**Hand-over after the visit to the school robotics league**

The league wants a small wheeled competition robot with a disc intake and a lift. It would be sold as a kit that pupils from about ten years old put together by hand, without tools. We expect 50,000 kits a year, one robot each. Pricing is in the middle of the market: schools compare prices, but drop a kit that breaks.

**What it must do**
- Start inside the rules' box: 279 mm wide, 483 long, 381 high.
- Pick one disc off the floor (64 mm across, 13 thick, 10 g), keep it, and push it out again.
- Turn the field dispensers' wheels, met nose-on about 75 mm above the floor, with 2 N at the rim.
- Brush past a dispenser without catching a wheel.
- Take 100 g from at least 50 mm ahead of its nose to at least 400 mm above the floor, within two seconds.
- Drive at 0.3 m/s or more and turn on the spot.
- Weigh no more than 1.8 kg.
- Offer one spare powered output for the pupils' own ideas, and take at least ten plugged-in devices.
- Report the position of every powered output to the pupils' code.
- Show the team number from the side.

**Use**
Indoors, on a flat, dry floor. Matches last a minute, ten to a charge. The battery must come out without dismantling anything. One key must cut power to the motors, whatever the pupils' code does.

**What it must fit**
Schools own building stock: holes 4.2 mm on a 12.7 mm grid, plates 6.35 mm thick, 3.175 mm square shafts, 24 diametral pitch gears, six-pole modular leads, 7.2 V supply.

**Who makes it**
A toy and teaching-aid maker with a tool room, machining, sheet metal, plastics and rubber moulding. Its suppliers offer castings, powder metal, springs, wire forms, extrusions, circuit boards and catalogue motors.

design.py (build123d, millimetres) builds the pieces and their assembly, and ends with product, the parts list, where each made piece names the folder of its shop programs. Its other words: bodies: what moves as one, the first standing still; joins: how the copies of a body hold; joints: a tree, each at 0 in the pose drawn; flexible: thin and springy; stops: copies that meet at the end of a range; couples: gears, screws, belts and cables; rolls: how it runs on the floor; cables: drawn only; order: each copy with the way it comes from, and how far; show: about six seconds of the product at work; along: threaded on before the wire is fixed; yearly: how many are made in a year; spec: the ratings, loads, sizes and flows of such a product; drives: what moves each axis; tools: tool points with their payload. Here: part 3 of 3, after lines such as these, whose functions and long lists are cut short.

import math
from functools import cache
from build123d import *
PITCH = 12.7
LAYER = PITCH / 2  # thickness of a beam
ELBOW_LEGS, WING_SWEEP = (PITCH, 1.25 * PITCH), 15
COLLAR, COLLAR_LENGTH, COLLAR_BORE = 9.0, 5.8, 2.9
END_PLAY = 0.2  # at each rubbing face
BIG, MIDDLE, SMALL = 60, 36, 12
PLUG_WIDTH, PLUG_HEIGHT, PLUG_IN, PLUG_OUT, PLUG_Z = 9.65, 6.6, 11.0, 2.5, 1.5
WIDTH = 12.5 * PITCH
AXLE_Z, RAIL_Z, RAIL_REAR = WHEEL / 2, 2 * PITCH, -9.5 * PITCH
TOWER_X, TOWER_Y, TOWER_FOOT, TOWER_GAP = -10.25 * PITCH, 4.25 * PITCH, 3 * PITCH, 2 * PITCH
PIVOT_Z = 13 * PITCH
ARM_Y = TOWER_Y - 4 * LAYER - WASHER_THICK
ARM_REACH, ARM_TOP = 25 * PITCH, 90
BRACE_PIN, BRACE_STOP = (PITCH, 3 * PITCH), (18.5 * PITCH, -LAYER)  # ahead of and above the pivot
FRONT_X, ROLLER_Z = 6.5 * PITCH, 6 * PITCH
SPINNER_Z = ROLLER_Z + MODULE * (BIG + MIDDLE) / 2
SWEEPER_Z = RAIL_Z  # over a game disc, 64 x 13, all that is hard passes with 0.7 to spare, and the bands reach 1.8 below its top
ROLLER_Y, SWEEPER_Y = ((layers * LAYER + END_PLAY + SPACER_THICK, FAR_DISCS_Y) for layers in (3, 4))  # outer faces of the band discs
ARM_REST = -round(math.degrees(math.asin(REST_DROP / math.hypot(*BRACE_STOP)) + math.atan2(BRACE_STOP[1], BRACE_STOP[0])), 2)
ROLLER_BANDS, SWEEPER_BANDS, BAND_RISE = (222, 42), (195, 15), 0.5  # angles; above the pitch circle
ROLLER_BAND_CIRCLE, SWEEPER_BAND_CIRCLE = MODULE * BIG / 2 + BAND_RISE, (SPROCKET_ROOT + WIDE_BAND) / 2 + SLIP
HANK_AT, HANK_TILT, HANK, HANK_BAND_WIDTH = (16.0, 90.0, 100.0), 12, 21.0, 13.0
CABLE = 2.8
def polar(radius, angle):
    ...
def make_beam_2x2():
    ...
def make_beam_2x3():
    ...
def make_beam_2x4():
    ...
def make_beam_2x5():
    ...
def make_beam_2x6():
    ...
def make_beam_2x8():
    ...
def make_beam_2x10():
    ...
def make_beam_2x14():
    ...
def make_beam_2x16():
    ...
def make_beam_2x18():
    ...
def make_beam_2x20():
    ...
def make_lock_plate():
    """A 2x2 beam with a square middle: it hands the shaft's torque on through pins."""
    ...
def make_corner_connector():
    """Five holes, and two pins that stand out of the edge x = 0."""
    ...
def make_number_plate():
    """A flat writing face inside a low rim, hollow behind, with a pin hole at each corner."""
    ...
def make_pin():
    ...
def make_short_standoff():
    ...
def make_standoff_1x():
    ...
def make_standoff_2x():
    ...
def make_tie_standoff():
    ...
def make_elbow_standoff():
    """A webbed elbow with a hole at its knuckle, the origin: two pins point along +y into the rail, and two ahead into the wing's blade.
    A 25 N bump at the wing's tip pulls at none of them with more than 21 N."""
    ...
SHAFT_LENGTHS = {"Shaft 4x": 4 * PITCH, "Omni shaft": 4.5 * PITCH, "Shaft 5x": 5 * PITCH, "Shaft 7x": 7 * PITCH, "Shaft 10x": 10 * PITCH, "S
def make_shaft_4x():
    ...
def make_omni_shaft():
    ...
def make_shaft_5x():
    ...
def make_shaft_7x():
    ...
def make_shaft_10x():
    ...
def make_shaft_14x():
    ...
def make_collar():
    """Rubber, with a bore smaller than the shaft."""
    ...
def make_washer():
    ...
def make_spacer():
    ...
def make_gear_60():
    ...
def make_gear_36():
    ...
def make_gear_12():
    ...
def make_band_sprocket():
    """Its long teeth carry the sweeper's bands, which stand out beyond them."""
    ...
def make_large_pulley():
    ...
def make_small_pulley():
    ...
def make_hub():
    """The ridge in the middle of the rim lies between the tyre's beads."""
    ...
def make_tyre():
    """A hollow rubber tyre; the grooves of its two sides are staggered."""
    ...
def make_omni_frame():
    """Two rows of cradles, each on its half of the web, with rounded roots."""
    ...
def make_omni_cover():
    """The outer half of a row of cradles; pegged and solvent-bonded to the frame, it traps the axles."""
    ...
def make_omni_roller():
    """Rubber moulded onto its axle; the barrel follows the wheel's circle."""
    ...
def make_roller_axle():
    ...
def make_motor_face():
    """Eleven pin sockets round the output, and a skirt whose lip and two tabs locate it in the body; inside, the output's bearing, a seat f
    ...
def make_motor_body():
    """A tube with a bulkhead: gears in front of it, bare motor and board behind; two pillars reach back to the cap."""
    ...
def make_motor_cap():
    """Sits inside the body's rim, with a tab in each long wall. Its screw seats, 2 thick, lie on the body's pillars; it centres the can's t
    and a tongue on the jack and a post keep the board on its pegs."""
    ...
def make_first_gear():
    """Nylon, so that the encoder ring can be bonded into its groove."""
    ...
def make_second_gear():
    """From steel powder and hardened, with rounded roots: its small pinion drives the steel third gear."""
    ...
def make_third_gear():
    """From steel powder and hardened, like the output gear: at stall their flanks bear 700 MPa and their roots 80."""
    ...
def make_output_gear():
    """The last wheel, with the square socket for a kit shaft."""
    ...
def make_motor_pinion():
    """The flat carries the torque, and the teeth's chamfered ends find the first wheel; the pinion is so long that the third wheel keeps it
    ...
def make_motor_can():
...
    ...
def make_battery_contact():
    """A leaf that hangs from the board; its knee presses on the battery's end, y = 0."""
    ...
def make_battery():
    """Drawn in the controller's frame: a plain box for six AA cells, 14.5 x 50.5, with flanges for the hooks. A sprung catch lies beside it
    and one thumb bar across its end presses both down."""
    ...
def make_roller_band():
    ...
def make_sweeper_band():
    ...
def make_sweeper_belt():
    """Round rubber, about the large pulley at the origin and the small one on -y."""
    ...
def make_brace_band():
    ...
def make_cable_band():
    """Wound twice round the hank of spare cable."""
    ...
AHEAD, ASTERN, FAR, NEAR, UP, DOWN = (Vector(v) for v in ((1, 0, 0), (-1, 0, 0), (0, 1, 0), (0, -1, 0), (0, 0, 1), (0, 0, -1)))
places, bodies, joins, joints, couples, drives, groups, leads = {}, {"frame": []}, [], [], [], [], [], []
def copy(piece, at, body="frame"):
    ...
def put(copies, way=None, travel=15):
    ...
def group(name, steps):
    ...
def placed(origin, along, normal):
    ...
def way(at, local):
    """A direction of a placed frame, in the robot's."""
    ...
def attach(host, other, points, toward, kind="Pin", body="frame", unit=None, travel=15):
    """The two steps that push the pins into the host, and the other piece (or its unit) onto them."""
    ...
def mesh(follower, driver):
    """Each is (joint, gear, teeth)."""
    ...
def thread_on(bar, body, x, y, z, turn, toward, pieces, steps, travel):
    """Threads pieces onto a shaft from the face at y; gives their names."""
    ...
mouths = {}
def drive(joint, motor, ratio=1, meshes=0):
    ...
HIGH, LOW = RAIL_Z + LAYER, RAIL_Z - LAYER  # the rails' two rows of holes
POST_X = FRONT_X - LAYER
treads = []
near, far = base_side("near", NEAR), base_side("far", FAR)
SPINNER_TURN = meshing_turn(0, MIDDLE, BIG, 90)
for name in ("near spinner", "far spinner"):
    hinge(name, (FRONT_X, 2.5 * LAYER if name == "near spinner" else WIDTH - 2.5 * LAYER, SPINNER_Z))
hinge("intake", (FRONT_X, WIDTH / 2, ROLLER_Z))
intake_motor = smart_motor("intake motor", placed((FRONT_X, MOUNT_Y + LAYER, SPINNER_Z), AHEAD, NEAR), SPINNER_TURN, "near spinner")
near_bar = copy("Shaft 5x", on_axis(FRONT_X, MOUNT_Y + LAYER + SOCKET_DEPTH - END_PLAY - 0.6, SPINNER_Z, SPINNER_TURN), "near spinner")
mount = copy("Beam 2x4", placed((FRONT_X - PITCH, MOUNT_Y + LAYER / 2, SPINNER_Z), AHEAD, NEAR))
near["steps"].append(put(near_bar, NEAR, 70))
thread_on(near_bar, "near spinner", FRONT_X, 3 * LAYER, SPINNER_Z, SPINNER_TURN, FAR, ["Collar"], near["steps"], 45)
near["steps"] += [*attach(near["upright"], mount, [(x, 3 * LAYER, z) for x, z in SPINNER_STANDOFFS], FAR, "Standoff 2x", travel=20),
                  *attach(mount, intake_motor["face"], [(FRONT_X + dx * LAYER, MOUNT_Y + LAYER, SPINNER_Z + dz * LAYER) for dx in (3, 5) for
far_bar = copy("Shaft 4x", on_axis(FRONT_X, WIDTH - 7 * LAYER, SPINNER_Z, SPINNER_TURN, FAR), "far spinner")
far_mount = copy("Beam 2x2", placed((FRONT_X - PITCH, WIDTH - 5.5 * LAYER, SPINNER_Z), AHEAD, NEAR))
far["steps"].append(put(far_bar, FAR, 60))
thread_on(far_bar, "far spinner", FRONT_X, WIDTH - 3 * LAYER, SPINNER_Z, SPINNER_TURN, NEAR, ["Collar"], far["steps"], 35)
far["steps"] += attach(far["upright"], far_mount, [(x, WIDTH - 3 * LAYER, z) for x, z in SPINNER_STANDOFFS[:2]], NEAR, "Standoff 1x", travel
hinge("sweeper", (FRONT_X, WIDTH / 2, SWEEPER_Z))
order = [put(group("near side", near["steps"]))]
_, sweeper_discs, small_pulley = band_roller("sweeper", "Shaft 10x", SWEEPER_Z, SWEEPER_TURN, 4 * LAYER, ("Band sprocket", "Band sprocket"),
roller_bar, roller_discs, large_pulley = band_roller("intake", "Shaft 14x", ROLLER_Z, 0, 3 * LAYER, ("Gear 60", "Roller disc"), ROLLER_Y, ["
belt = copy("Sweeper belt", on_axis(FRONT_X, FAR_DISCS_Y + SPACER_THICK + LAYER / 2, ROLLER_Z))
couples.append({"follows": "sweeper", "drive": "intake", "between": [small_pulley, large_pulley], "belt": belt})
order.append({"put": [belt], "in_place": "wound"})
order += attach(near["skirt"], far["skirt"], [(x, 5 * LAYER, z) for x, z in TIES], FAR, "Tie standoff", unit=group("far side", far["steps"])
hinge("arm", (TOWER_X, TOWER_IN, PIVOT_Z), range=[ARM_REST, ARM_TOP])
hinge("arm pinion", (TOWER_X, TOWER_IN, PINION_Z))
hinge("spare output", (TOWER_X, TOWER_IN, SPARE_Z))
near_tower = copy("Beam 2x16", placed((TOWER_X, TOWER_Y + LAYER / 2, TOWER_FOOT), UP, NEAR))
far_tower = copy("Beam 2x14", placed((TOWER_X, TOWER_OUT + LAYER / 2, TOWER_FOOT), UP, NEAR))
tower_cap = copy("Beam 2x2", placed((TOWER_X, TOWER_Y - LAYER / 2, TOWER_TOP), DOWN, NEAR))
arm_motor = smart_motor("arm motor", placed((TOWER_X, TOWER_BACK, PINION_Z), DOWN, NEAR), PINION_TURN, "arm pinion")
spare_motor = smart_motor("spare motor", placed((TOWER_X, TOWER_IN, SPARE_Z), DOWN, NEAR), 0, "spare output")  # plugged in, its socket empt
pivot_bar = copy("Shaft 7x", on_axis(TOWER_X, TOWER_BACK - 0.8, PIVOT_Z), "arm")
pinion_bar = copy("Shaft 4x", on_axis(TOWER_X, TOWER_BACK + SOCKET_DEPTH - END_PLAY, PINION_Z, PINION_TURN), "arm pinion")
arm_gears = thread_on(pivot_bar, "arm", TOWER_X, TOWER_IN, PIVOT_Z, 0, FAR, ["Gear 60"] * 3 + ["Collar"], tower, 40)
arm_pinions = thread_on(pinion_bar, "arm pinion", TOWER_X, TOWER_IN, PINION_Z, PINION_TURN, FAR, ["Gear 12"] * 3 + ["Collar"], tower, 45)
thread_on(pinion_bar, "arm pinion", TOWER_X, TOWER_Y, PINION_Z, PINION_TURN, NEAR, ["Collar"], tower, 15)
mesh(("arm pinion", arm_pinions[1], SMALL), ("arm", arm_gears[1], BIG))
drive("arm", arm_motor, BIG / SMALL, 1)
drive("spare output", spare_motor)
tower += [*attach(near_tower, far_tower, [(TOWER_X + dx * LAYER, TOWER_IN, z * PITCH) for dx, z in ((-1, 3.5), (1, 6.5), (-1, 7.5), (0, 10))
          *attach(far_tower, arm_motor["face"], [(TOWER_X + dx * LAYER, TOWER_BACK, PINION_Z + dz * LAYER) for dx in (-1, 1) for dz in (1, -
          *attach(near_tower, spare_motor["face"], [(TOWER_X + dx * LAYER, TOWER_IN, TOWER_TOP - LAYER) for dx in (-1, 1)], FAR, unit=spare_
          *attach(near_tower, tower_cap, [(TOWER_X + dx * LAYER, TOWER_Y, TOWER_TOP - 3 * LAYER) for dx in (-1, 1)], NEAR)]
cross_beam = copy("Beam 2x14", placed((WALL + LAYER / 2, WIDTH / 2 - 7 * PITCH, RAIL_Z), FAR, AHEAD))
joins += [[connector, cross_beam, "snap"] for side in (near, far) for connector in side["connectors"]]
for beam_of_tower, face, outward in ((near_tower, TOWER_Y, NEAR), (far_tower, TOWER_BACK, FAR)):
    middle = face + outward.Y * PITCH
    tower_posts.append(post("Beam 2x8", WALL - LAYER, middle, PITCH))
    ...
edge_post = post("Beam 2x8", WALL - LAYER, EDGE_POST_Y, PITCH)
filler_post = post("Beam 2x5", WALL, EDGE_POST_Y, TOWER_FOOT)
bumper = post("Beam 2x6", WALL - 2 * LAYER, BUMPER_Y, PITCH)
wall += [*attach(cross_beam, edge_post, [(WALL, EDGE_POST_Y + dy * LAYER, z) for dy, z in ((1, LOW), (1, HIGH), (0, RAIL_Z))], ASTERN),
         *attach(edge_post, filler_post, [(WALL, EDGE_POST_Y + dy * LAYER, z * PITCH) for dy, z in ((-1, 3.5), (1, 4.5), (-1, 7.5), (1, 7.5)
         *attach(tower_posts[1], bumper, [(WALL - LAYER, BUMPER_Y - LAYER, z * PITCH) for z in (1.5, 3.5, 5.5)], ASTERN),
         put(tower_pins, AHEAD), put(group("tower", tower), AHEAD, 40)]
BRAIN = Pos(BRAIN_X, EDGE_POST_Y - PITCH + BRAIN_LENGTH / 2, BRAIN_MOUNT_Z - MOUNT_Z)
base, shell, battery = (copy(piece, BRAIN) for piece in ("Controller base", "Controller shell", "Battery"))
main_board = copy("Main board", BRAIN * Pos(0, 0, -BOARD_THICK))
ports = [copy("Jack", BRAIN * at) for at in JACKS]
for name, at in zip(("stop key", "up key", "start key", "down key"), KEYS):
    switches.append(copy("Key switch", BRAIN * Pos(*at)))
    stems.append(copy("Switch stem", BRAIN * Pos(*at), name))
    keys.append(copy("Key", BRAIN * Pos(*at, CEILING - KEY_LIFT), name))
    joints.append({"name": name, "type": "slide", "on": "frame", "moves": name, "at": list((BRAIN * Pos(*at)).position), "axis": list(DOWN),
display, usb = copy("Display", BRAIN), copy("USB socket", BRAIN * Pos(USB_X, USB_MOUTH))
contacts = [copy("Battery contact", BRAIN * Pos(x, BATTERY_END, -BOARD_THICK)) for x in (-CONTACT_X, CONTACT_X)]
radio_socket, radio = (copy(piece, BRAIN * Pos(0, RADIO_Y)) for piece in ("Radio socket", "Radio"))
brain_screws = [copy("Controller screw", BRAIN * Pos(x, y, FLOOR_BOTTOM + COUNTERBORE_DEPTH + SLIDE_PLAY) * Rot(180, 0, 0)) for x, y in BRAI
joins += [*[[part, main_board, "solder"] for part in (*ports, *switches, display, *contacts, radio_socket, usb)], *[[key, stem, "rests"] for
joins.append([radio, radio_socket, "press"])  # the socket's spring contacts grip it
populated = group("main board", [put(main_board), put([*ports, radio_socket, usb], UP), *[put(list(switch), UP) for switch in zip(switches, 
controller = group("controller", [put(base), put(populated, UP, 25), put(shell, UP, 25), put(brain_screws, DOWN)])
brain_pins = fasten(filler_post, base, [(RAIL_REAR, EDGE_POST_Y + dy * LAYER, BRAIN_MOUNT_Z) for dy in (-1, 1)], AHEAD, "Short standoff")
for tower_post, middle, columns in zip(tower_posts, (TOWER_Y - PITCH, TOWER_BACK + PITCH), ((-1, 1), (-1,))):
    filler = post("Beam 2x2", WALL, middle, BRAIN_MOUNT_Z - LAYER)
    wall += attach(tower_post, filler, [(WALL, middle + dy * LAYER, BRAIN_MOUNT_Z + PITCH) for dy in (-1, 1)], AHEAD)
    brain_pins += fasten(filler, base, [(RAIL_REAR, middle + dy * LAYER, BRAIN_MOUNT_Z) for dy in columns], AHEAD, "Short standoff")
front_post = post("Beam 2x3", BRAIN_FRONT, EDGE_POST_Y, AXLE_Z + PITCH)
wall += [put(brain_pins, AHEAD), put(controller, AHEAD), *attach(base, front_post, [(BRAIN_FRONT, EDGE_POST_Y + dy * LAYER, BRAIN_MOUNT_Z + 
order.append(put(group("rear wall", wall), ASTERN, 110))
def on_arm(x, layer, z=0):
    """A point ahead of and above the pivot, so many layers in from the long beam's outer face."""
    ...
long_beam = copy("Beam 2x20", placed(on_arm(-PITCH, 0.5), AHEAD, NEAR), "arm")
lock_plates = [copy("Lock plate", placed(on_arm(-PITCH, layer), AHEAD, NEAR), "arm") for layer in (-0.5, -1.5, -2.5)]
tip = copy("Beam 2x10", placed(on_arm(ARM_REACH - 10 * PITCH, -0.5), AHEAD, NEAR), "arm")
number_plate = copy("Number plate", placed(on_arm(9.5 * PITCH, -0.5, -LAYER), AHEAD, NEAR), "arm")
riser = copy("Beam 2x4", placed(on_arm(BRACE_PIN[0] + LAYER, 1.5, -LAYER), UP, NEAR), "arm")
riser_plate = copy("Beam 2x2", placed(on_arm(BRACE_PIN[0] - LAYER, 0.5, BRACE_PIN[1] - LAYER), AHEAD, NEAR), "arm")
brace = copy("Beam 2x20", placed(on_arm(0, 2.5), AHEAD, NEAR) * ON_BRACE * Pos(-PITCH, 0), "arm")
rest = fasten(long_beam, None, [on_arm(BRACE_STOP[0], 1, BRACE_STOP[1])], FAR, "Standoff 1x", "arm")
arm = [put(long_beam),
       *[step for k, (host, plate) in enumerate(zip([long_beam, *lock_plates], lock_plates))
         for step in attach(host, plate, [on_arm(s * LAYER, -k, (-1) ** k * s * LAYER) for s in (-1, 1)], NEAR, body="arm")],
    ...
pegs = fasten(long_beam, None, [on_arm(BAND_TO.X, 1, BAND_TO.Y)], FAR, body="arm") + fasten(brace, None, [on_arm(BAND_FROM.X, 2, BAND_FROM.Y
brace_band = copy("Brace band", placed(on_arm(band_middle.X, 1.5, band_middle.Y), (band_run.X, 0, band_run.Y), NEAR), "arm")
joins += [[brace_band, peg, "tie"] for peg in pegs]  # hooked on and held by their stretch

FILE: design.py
arm += [put(pegs[0], FAR), *attach(riser, brace, [on_arm(BRACE_PIN[0], 2, BRACE_PIN[1])], FAR, body="arm"), put(pegs[1], NEAR), {"put": [brace_band], "in_place": "wound"}]
thread_on(pivot_bar, "arm", TOWER_X, TOWER_Y, PIVOT_Z, 0, NEAR, ["Washer", "Spacer", "Spacer", "Spacer", "Spacer"], order, 60)
thread_on(pivot_bar, "arm", TOWER_X, ARM_Y + LAYER + COLLAR_LENGTH + END_PLAY, PIVOT_Z, 0, NEAR, ["Collar"], order, 45)
order.append(put(group("arm", arm), NEAR, 60))
thread_on(pivot_bar, "arm", TOWER_X, ARM_Y - 3 * LAYER + END_PLAY, PIVOT_Z, 0, NEAR, ["Collar"], order, 25)

# Outside each upright, a 60-tooth spinner meshes with a 36-tooth gear on the roller's shaft
for spinner, bar, face, outward in (("near spinner", near_bar, 2 * LAYER, NEAR), ("far spinner", far_bar, WIDTH - 2 * LAYER, FAR)):
    lower = thread_on(roller_bar, "intake", FRONT_X, face, ROLLER_Z, 0, outward, ["Spacer", "Spacer", "Gear 36", "Collar"], order, 30)[2]
    upper = thread_on(bar, spinner, FRONT_X, face, SPINNER_Z, SPINNER_TURN, outward, ["Spacer", "Spacer", "Gear 60", "Collar"], order, 30)[2]
    mesh((spinner, upper, BIG), ("intake", lower, MIDDLE))
drive("intake", intake_motor, MIDDLE / BIG, 1)
for piece, body, axis_z, radius, faces, discs, angles in (("Roller band", "intake", ROLLER_Z, ROLLER_BAND_CIRCLE, ROLLER_Y, roller_discs, ROLLER_BANDS),
                                                          ("Sweeper band", "sweeper", SWEEPER_Z, SWEEPER_BAND_CIRCLE, SWEEPER_Y, sweeper_discs, SWEEPER_BANDS)):
    for angle in angles:
        x, z = polar(radius, angle)
        band = copy(piece, placed((FRONT_X + x, sum(faces) / 2, axis_z + z), FAR, (x, 0, z)), body)
        joins += [[band, disc, "tie"] for disc in discs]  # hooked on and held by its stretch
        order.append({"put": [band], "in_place": "wound"})

# Wing: two short beams on elbows at the near rail's nose fend the wheels off the dispensers. Its mirror image would not fit the starting box
WING = Pos(POST_X, -ELBOW_LEGS[0], RAIL_Z) * Rot(0, 0, WING_SWEEP)
wing_ahead, wing_out = way(WING, AHEAD), way(WING, NEAR)
on_wing = lambda x, out, z=0: (WING * Pos(ELBOW_LEGS[1] + x, -out, z)).position
blade = copy("Beam 2x4", placed(on_wing(LAYER / 2, -LAYER), wing_out, wing_ahead))
backing = copy("Beam 2x4", placed(on_wing(-PITCH - LAYER / 2, LAYER), wing_out, wing_ahead))
elbows = [copy("Elbow standoff", Pos(POST_X, -ELBOW_LEGS[0], z)) for z in (LOW, HIGH)]
joins += [[elbow, piece, "snap"] for elbow in elbows for piece in (near["outer"], blade)]
wing = [put(blade), put(elbows, -wing_ahead), *attach(blade, backing, [on_wing(0, out * PITCH, dz * LAYER) for out, dz in ((2, -1), (2, 1), (3, -1))], -wing_ahead, "Standoff 1x")]
order.append(put(group("wing", wing), NEAR))

# The far wing is one shorter beam on the same elbows, turned over; it reaches 5.6 past the omni wheel
FAR_WING = Pos(POST_X, WIDTH + ELBOW_LEGS[0], RAIL_Z) * Rot(180, 0, 0) * Rot(0, 0, WING_SWEEP)
far_wing_ahead = way(FAR_WING, AHEAD)
far_blade = copy("Beam 2x3", placed((FAR_WING * Pos(ELBOW_LEGS[1] + LAYER / 2, LAYER)).position, way(FAR_WING, NEAR), far_wing_ahead))
far_elbows = [copy("Elbow standoff", Pos(POST_X, WIDTH + ELBOW_LEGS[0], z) * Rot(180, 0, 0)) for z in (LOW, HIGH)]
joins += [[elbow, piece, "snap"] for elbow in far_elbows for piece in (far["outer"], far_blade)]
order.append(put(group("far wing", [put(far_blade), put(far_elbows, -far_wing_ahead)]), FAR))

# Cables: each runs from its motor's jack, out and back through the hank, to a port in the controller's front side
HANK_PLACE = Pos(HANK_AT) * Rot(0, -HANK_TILT, 0)
# the motor's name, what smart_motor gave for it, the way to the hank as (point, heading), and where round the hank it lies
ROUTES = [
    ("near drive motor", near["motor"], [((2, 60, 46), (0.1, 0.4, 1)), ((-7, 76, 72), (-0.2, 0.4, 1))], 198),
    ("intake motor", intake_motor, [((36, 78, 128), (-1, -0.2, 0)), ((-8, 66, 124), (-1, 0, -0.3)), ((-20, 74, 108), (0.2, 0.6, -0.8))], 126),
    ("spare motor", spare_motor, [((-125, 97, 295), (0.9, 0.9, 0)), ((-112, 108, 278), (0.4, 0.4, -1)), ((-102, 120, 228), (0.6, 0, -1)), ((-72, 122, 192), (0.6, 0, -1)), ((-51, 120, 146), (0.6, -0.1, -1)), ((-24, 106, 110), (1, -0.7, -0.6))], 90),
    ("arm motor", arm_motor, [((-118, 128, 236), (1, 0.2, 0)), ((-94, 128, 218), (1, 0, -0.9)), ((-64, 128, 188), (0.8, 0, -1)), ((-32, 125, 151), (0.8, -0.2, -1)), ((-16, 108, 116), (0.4, -0.7, -1))], 54),
    ("far drive motor", far["motor"], [((4, 102, 46), (0.1, 0, 1)), ((-7, 100, 72), (-0.2, 0, 1))], 342),
]
cables = []
for k, (name, motor, route, angle) in enumerate(ROUTES):
    ends = []
    for jack, mouth in ((motor["jack"], mouths[name]), (ports[k + 1], BRAIN * JACKS[k + 1])):
        plug = copy("Plug", mouth)
        joins.append([plug, jack, "snap"])
        order.append(put(plug, way(mouth, AHEAD), 12))
        ends.append(((mouth * Pos(PLUG_OUT, 0, PLUG_Z + PLUG_HEIGHT / 2)).position, way(mouth, AHEAD)))
    y, z = polar((HANK - CABLE) / 2, angle)
    hank = [((-HANK_BAND_WIDTH / 2, y, z), AHEAD), ((HANK_BAND_WIDTH / 2, y, z), AHEAD), ((HANK_BAND_WIDTH / 2 + 9 + k * CABLE / 2, 0, 0), Vector(0, -y, -z)), ((HANK_BAND_WIDTH / 2, -y, -z), ASTERN), ((-HANK_BAND_WIDTH / 2, -y, -z), ASTERN)]
    path = [ends[0], *route, *[((HANK_PLACE * Pos(point)).position, way(HANK_PLACE, heading)) for point, heading in hank], (ends[1][0], -ends[1][1])]
    cables.append({"d": CABLE, "finish": "black rubber", "through": [["frame", list(point), list(heading)] for point, heading in path]})
order.append({"put": [copy("Cable band", HANK_PLACE * Rot(0, 90, 0))], "in_place": "wound"})
order += [put(radio, UP, 25), put(battery, NEAR, 110)]


def copies(piece, shape):
    return [at * shape for at in places[piece]]


if __name__ == "__main__":
    gear_60 = make_gear_60()
    assembly = Compound(children=[
        *copies("Beam 2x20", make_beam_2x20()),  # Beam 2x20
        *copies("Beam 2x18", make_beam_2x18()),  # Beam 2x18
        *copies("Beam 2x16", make_beam_2x16()),  # Beam 2x16
        *copies("Beam 2x14", make_beam_2x14()),  # Beam 2x14
        *copies("Beam 2x10", make_beam_2x10()),  # Beam 2x10
        *copies("Beam 2x8", make_beam_2x8()),  # Beam 2x8
        *copies("Beam 2x6", make_beam_2x6()),  # Beam 2x6
        *copies("Beam 2x5", make_beam_2x5()),  # Beam 2x5
        *copies("Beam 2x4", make_beam_2x4()),  # Beam 2x4
        *copies("Beam 2x3", make_beam_2x3()),  # Beam 2x3
        *copies("Beam 2x2", make_beam_2x2()),  # Beam 2x2
        *copies("Lock plate", make_lock_plate()),  # Lock plate
        *copies("Corner connector", make_corner_connector()),  # Corner connector
        *copies("Number plate", make_number_plate()),  # Number plate
        *copies("Pin", make_pin()),  # Pin
        *copies("Standoff 1x", make_standoff_1x()),  # Standoff 1x
        *copies("Standoff 2x", make_standoff_2x()),  # Standoff 2x
        *copies("Short standoff", make_short_standoff()),  # Short standoff
        *copies("Tie standoff", make_tie_standoff()),  # Tie standoff

        *copies("Elbow standoff", make_elbow_standoff()),  # Elbow standoff
        *copies("Shaft 4x", make_shaft_4x()),  # Shaft 4x
        *copies("Omni shaft", make_omni_shaft()),  # Omni shaft
        *copies("Shaft 5x", make_shaft_5x()),  # Shaft 5x
        *copies("Shaft 7x", make_shaft_7x()),  # Shaft 7x
        *copies("Shaft 10x", make_shaft_10x()),  # Shaft 10x
        *copies("Shaft 14x", make_shaft_14x()),  # Shaft 14x
        *copies("Collar", make_collar()),  # Collar
        *copies("Washer", make_washer()),  # Washer
        *copies("Spacer", make_spacer()),  # Spacer
        *copies("Gear 60", gear_60),  # Gear 60
        *copies("Roller disc", gear_60),  # Roller disc
        *copies("Gear 36", make_gear_36()),  # Gear 36
        *copies("Gear 12", make_gear_12()),  # Gear 12
        *copies("Band sprocket", make_band_sprocket()),  # Band sprocket
        *copies("Large pulley", make_large_pulley()),  # Large pulley
        *copies("Small pulley", make_small_pulley()),  # Small pulley
        *copies("Hub", make_hub()),  # Hub
        *copies("Tyre", make_tyre()),  # Tyre
        *copies("Omni frame", make_omni_frame()),  # Omni frame
        *copies("Omni cover", make_omni_cover()),  # Omni cover
        *copies("Omni roller", make_omni_roller()),  # Omni roller
        *copies("Roller axle", make_roller_axle()),  # Roller axle
        *copies("Motor face", make_motor_face()),  # Motor face
        *copies("Motor body", make_motor_body()),  # Motor body
        *copies("Motor cap", make_motor_cap()),  # Motor cap
        *copies("First gear", make_first_gear()),  # First gear
        *copies("Second gear", make_second_gear()),  # Second gear
        *copies("Third gear", make_third_gear()),  # Third gear
        *copies("Output gear", make_output_gear()),  # Output gear
        *copies("Motor pinion", make_motor_pinion()),  # Motor pinion
        *copies("Motor can", make_motor_can()),  # Motor can
        *copies("Motor rotor", make_motor_rotor()),  # Motor rotor
        *copies("Lay pin", make_lay_pin()),  # Lay pin
        *copies("Output pin", make_output_pin()),  # Output pin
        *copies("Encoder ring", make_encoder_ring()),  # Encoder ring
        *copies("Motor board", make_motor_board()),  # Motor board
        *copies("Lead socket", make_lead_socket()),  # Lead socket
        *copies("Lead plug", make_lead_plug()),  # Lead plug
        *copies("Case screw", make_case_screw()),  # Case screw
        *copies("Jack", make_jack()),  # Jack
        *copies("Plug", make_plug()),  # Plug
        *copies("Controller shell", make_controller_shell()),  # Controller shell
        *copies("Controller base", make_controller_base()),  # Controller base
        *copies("Main board", make_main_board()),  # Main board
        *copies("Controller screw", make_controller_screw()),  # Controller screw
        *copies("Key", make_key()),  # Key
        *copies("Key switch", make_key_switch()),  # Key switch
        *copies("Switch stem", make_switch_stem()),  # Switch stem
        *copies("Display", make_display()),  # Display
        *copies("USB socket", make_usb_socket()),  # USB socket
        *copies("Radio socket", make_radio_socket()),  # Radio socket
        *copies("Radio", make_radio()),  # Radio
        *copies("Battery contact", make_battery_contact()),  # Battery contact
        *copies("Battery", make_battery()),  # Battery
        *copies("Roller band", make_roller_band()),  # Roller band
        *copies("Sweeper band", make_sweeper_band()),  # Sweeper band
        *copies("Sweeper belt", make_sweeper_belt()),  # Sweeper belt
        *copies("Brace band", make_brace_band()),  # Brace band
        *copies("Cable band", make_cable_band()),  # Cable band
    ])

DARK, LIGHT, BLUE, BLACK = "#55585b plastic", "#8e9196 plastic", "#1479bd plastic", "#26272a plastic"
ACETAL, GEAR_STEEL = "acetal (POM)", "alloy steel 42CrMo4"


def made(piece, material, finish, folder=None):
    return {piece: {"folder": folder or piece.lower().replace(" ", "_"), "material": material, "finish": finish}}


def bought(piece, name, material, finish, grams):
    return {piece: {"bought": name, "material": material, "finish": finish, "grams": grams}}


BARE_MOTOR = "brushed DC motor size 130 with flatted shaft, leads and PTC thermal protector, 7.2 V, 10000 rpm, 5 ohm, 7.5 mN m at 1.2 A"
TACTILE_SWITCH = "tactile switch 6 x 6 x 18 with snap dome, 1.6 N"
product = {
    "name": "Competition robot with arm and band intake",
    "yearly": 50000,  # kits; each team snaps its own robot together from one
    "pieces": {
        **{name: entry for count in (20, 18, 16, 14, 10, 8, 6, 5, 4, 3, 2) for name, entry in made(f"Beam 2x{count}", "ABS", DARK).items()},
        **made("Lock plate", ACETAL, DARK),
        **made("Corner connector", ACETAL, DARK),
        **made("Number plate", "ABS", "white plastic"),
        **made("Pin", ACETAL, BLUE),
        **{name: entry for piece in ("Short standoff", "Standoff 1x", "Standoff 2x", "Tie standoff", "Elbow standoff") for name, entry in made(piece, ACETAL, DARK).items()},
        **{name: entry for piece in SHAFT_LENGTHS for name, entry in made(piece, "steel C45", "zinc steel").items()},
        **made("Collar", "rubber NR", "black rubber"),
        **made("Washer", ACETAL, BLACK),
        **made("Spacer", ACETAL, BLACK),
        **made("Gear 60", ACETAL, BLUE),
        **made("Roller disc", ACETAL, DARK, "gear_60"),
        **made("Gear 36", ACETAL, BLUE),
        **made("Gear 12", ACETAL, BLUE),
        **made("Band sprocket", ACETAL, DARK),
        **made("Large pulley", ACETAL, DARK),
        **made("Small pulley", ACETAL, DARK),
        **made("Hub", "ABS", LIGHT),
        **made("Tyre", "rubber NR", "black rubber"),
        **made("Omni frame", "ABS", LIGHT),
        **made("Omni cover", "ABS", LIGHT),
        **made("Omni roller", "rubber NR", "black rubber"),
        "Roller axle": {"bought": "ISO2338 2x22"},
        **made("Motor face", ACETAL, DARK),
        **made("Motor body", "ABS", LIGHT),
        **made("Motor cap", "ABS", DARK),
        **made("First gear", "PA6", "white plastic"),
        **made("Second gear", GEAR_STEEL, "steel"),
        **made("Third gear", GEAR_STEEL, "steel"),
        **made("Output gear", "sintered steel", "steel"),
        **made("Motor pinion", ACETAL, "white plastic"),
        **bought("Motor can", BARE_MOTOR, "steel", "zinc steel", 10),
        **bought("Motor rotor", BARE_MOTOR, "steel", "copper", 8),
        "Lay pin": {"bought": "ISO2338 2x16"},
        "Output pin": {"bought": "ISO2338 2x12"},
        **bought("Encoder ring", "bonded ring magnet 13 x 7 x 1, 4 poles", "ferrite", BLACK, 0.4),
        **made("Motor board", "FR4", "green"),
        **bought("Lead socket", "JST PH socket, 2 poles, 2 A", "PA6", "white plastic", 0.1),
        **bought("Lead plug", "JST PH plug, 2 poles, 2 A", "PA6", "white plastic", 0.1),
        "Case screw": {"bought": "TAPPING 2.2x9.5"},
        **bought("Jack", "6P6C modular jack, low profile, 1.5 A", "PBT-GF30", BLACK, 1.6),
        **bought("Plug", "6P6C modular plug, 1.5 A", "PC", "clear", 1.1),
        **made("Controller shell", "ABS", LIGHT),
        **made("Controller base", "ABS", DARK),
        **made("Main board", "FR4", "green"),
        "Controller screw": {"bought": "TAPPING 2.2x9.5"},
        **made("Key", "ABS", BLACK),
        **bought("Key switch", TACTILE_SWITCH, "PA6", BLACK, 0.3),
        **bought("Switch stem", TACTILE_SWITCH, "PA6", BLACK, 0.2),
        **bought("Display", "monochrome LCD module 128 x 64, 3.3 V, backlit", "glass", "#9aa58c plastic", 14),
        **bought("USB socket", "USB Micro-B socket", "stainless steel 304", "nickel", 0.2),
        **bought("Radio socket", "card socket, 8 poles", "PBT-GF30", BLACK, 0.5),
        **bought("Radio", "2.4 GHz plug-in radio module, 3.3 V", "ABS", "#4f9fe0 plastic", 6),
        "Battery contact": {"bought": "leaf spring battery contact, 7 A", "material": "phosphor bronze", "finish": "nickel", "grams": 0.2, "flexible": True},
        **bought("Battery", "NiMH battery pack 7.2 V 2000 mAh with thermal fuse", "ABS", DARK, 190),
        **bought("Roller band", "rubber band No. 32", "rubber NR", "#d8572a rubber", 0.7),
        **bought("Sweeper band", "rubber band No. 62", "rubber NR", "#d8572a rubber", 0.9),
        **bought("Sweeper belt", "round rubber belt 3 x 150, fitted 20 % stretched", "rubber NR", "black rubber", 1.2),
        **bought("Brace band", "two rubber bands No. 30", "rubber NR", "#d8572a rubber", 1),
        **bought("Cable band", "rubber band No. 60", "rubber NR", "#d8572a rubber", 1.2),
    },
    "bodies": bodies,
    "joins": joins,
    "joints": joints,
    "stops": [{"joint": "arm", "at": ARM_REST, "between": [rest[0], mount]}],
    "couples": couples,
    "drives": drives,
    "tools": [{"on": tip, "at": list(on_arm(ARM_REACH - LAYER, -0.5)), "payload_kg": 0.1}],
    "rolls": {"along": [1, 0, 0], "wheels": treads},
    # Rails: 7.2 V from the battery through a 7 A fuse and the power transistor to the twelve ports, each behind a 1.25 A resettable fuse; 1.2 A a motor at most, 6 A for the five;
    # 3.3 V, 0.1 A from the main board's regulator to its controller, the display and the radio; 3.3 V, 0.02 A from each motor board's own.
    # The regulator hangs on a power latch: the start key turns it on, and the controller lets it go when the stop key is held, after ten idle minutes, or under 6 V.
    # Each smart motor has one six-wire cable (7.2 V, ground, clock, data, enable, interrupt) to a port. Its board's interlocked bridge drives the bare motor through two leads and a keyed plug,
    # forward, back, coasting or braking; the processor reads a shunt and chops the current at 1.2 A; a Hall sensor reads the encoder ring's angle, and a thermistor beside the can lowers the limit from 70 C.
    # A 10 V suppressor on each motor board takes what the motor generates when it is turned by hand with the battery or its cable out.
    # There are no mechanical brakes. The stop key resets the controller by wire, which turns the ports' 7.2 V off whatever the program does.
    "cables": cables + leads,
    "order": groups + order,
    "show": [
        {"move": {"roll": 200, "intake": 720}, "seconds": 1.5},
        {"move": {"arm": 80}, "seconds": 1.5},
        {"move": {"arm": 0, "intake": 1800}, "seconds": 1.5},
        {"move": {"roll": 0, "arm": 35, "intake": 360}, "seconds": 1.5},
    ],
    "spec": {"grams": 1400, "volts": 7.2},
}
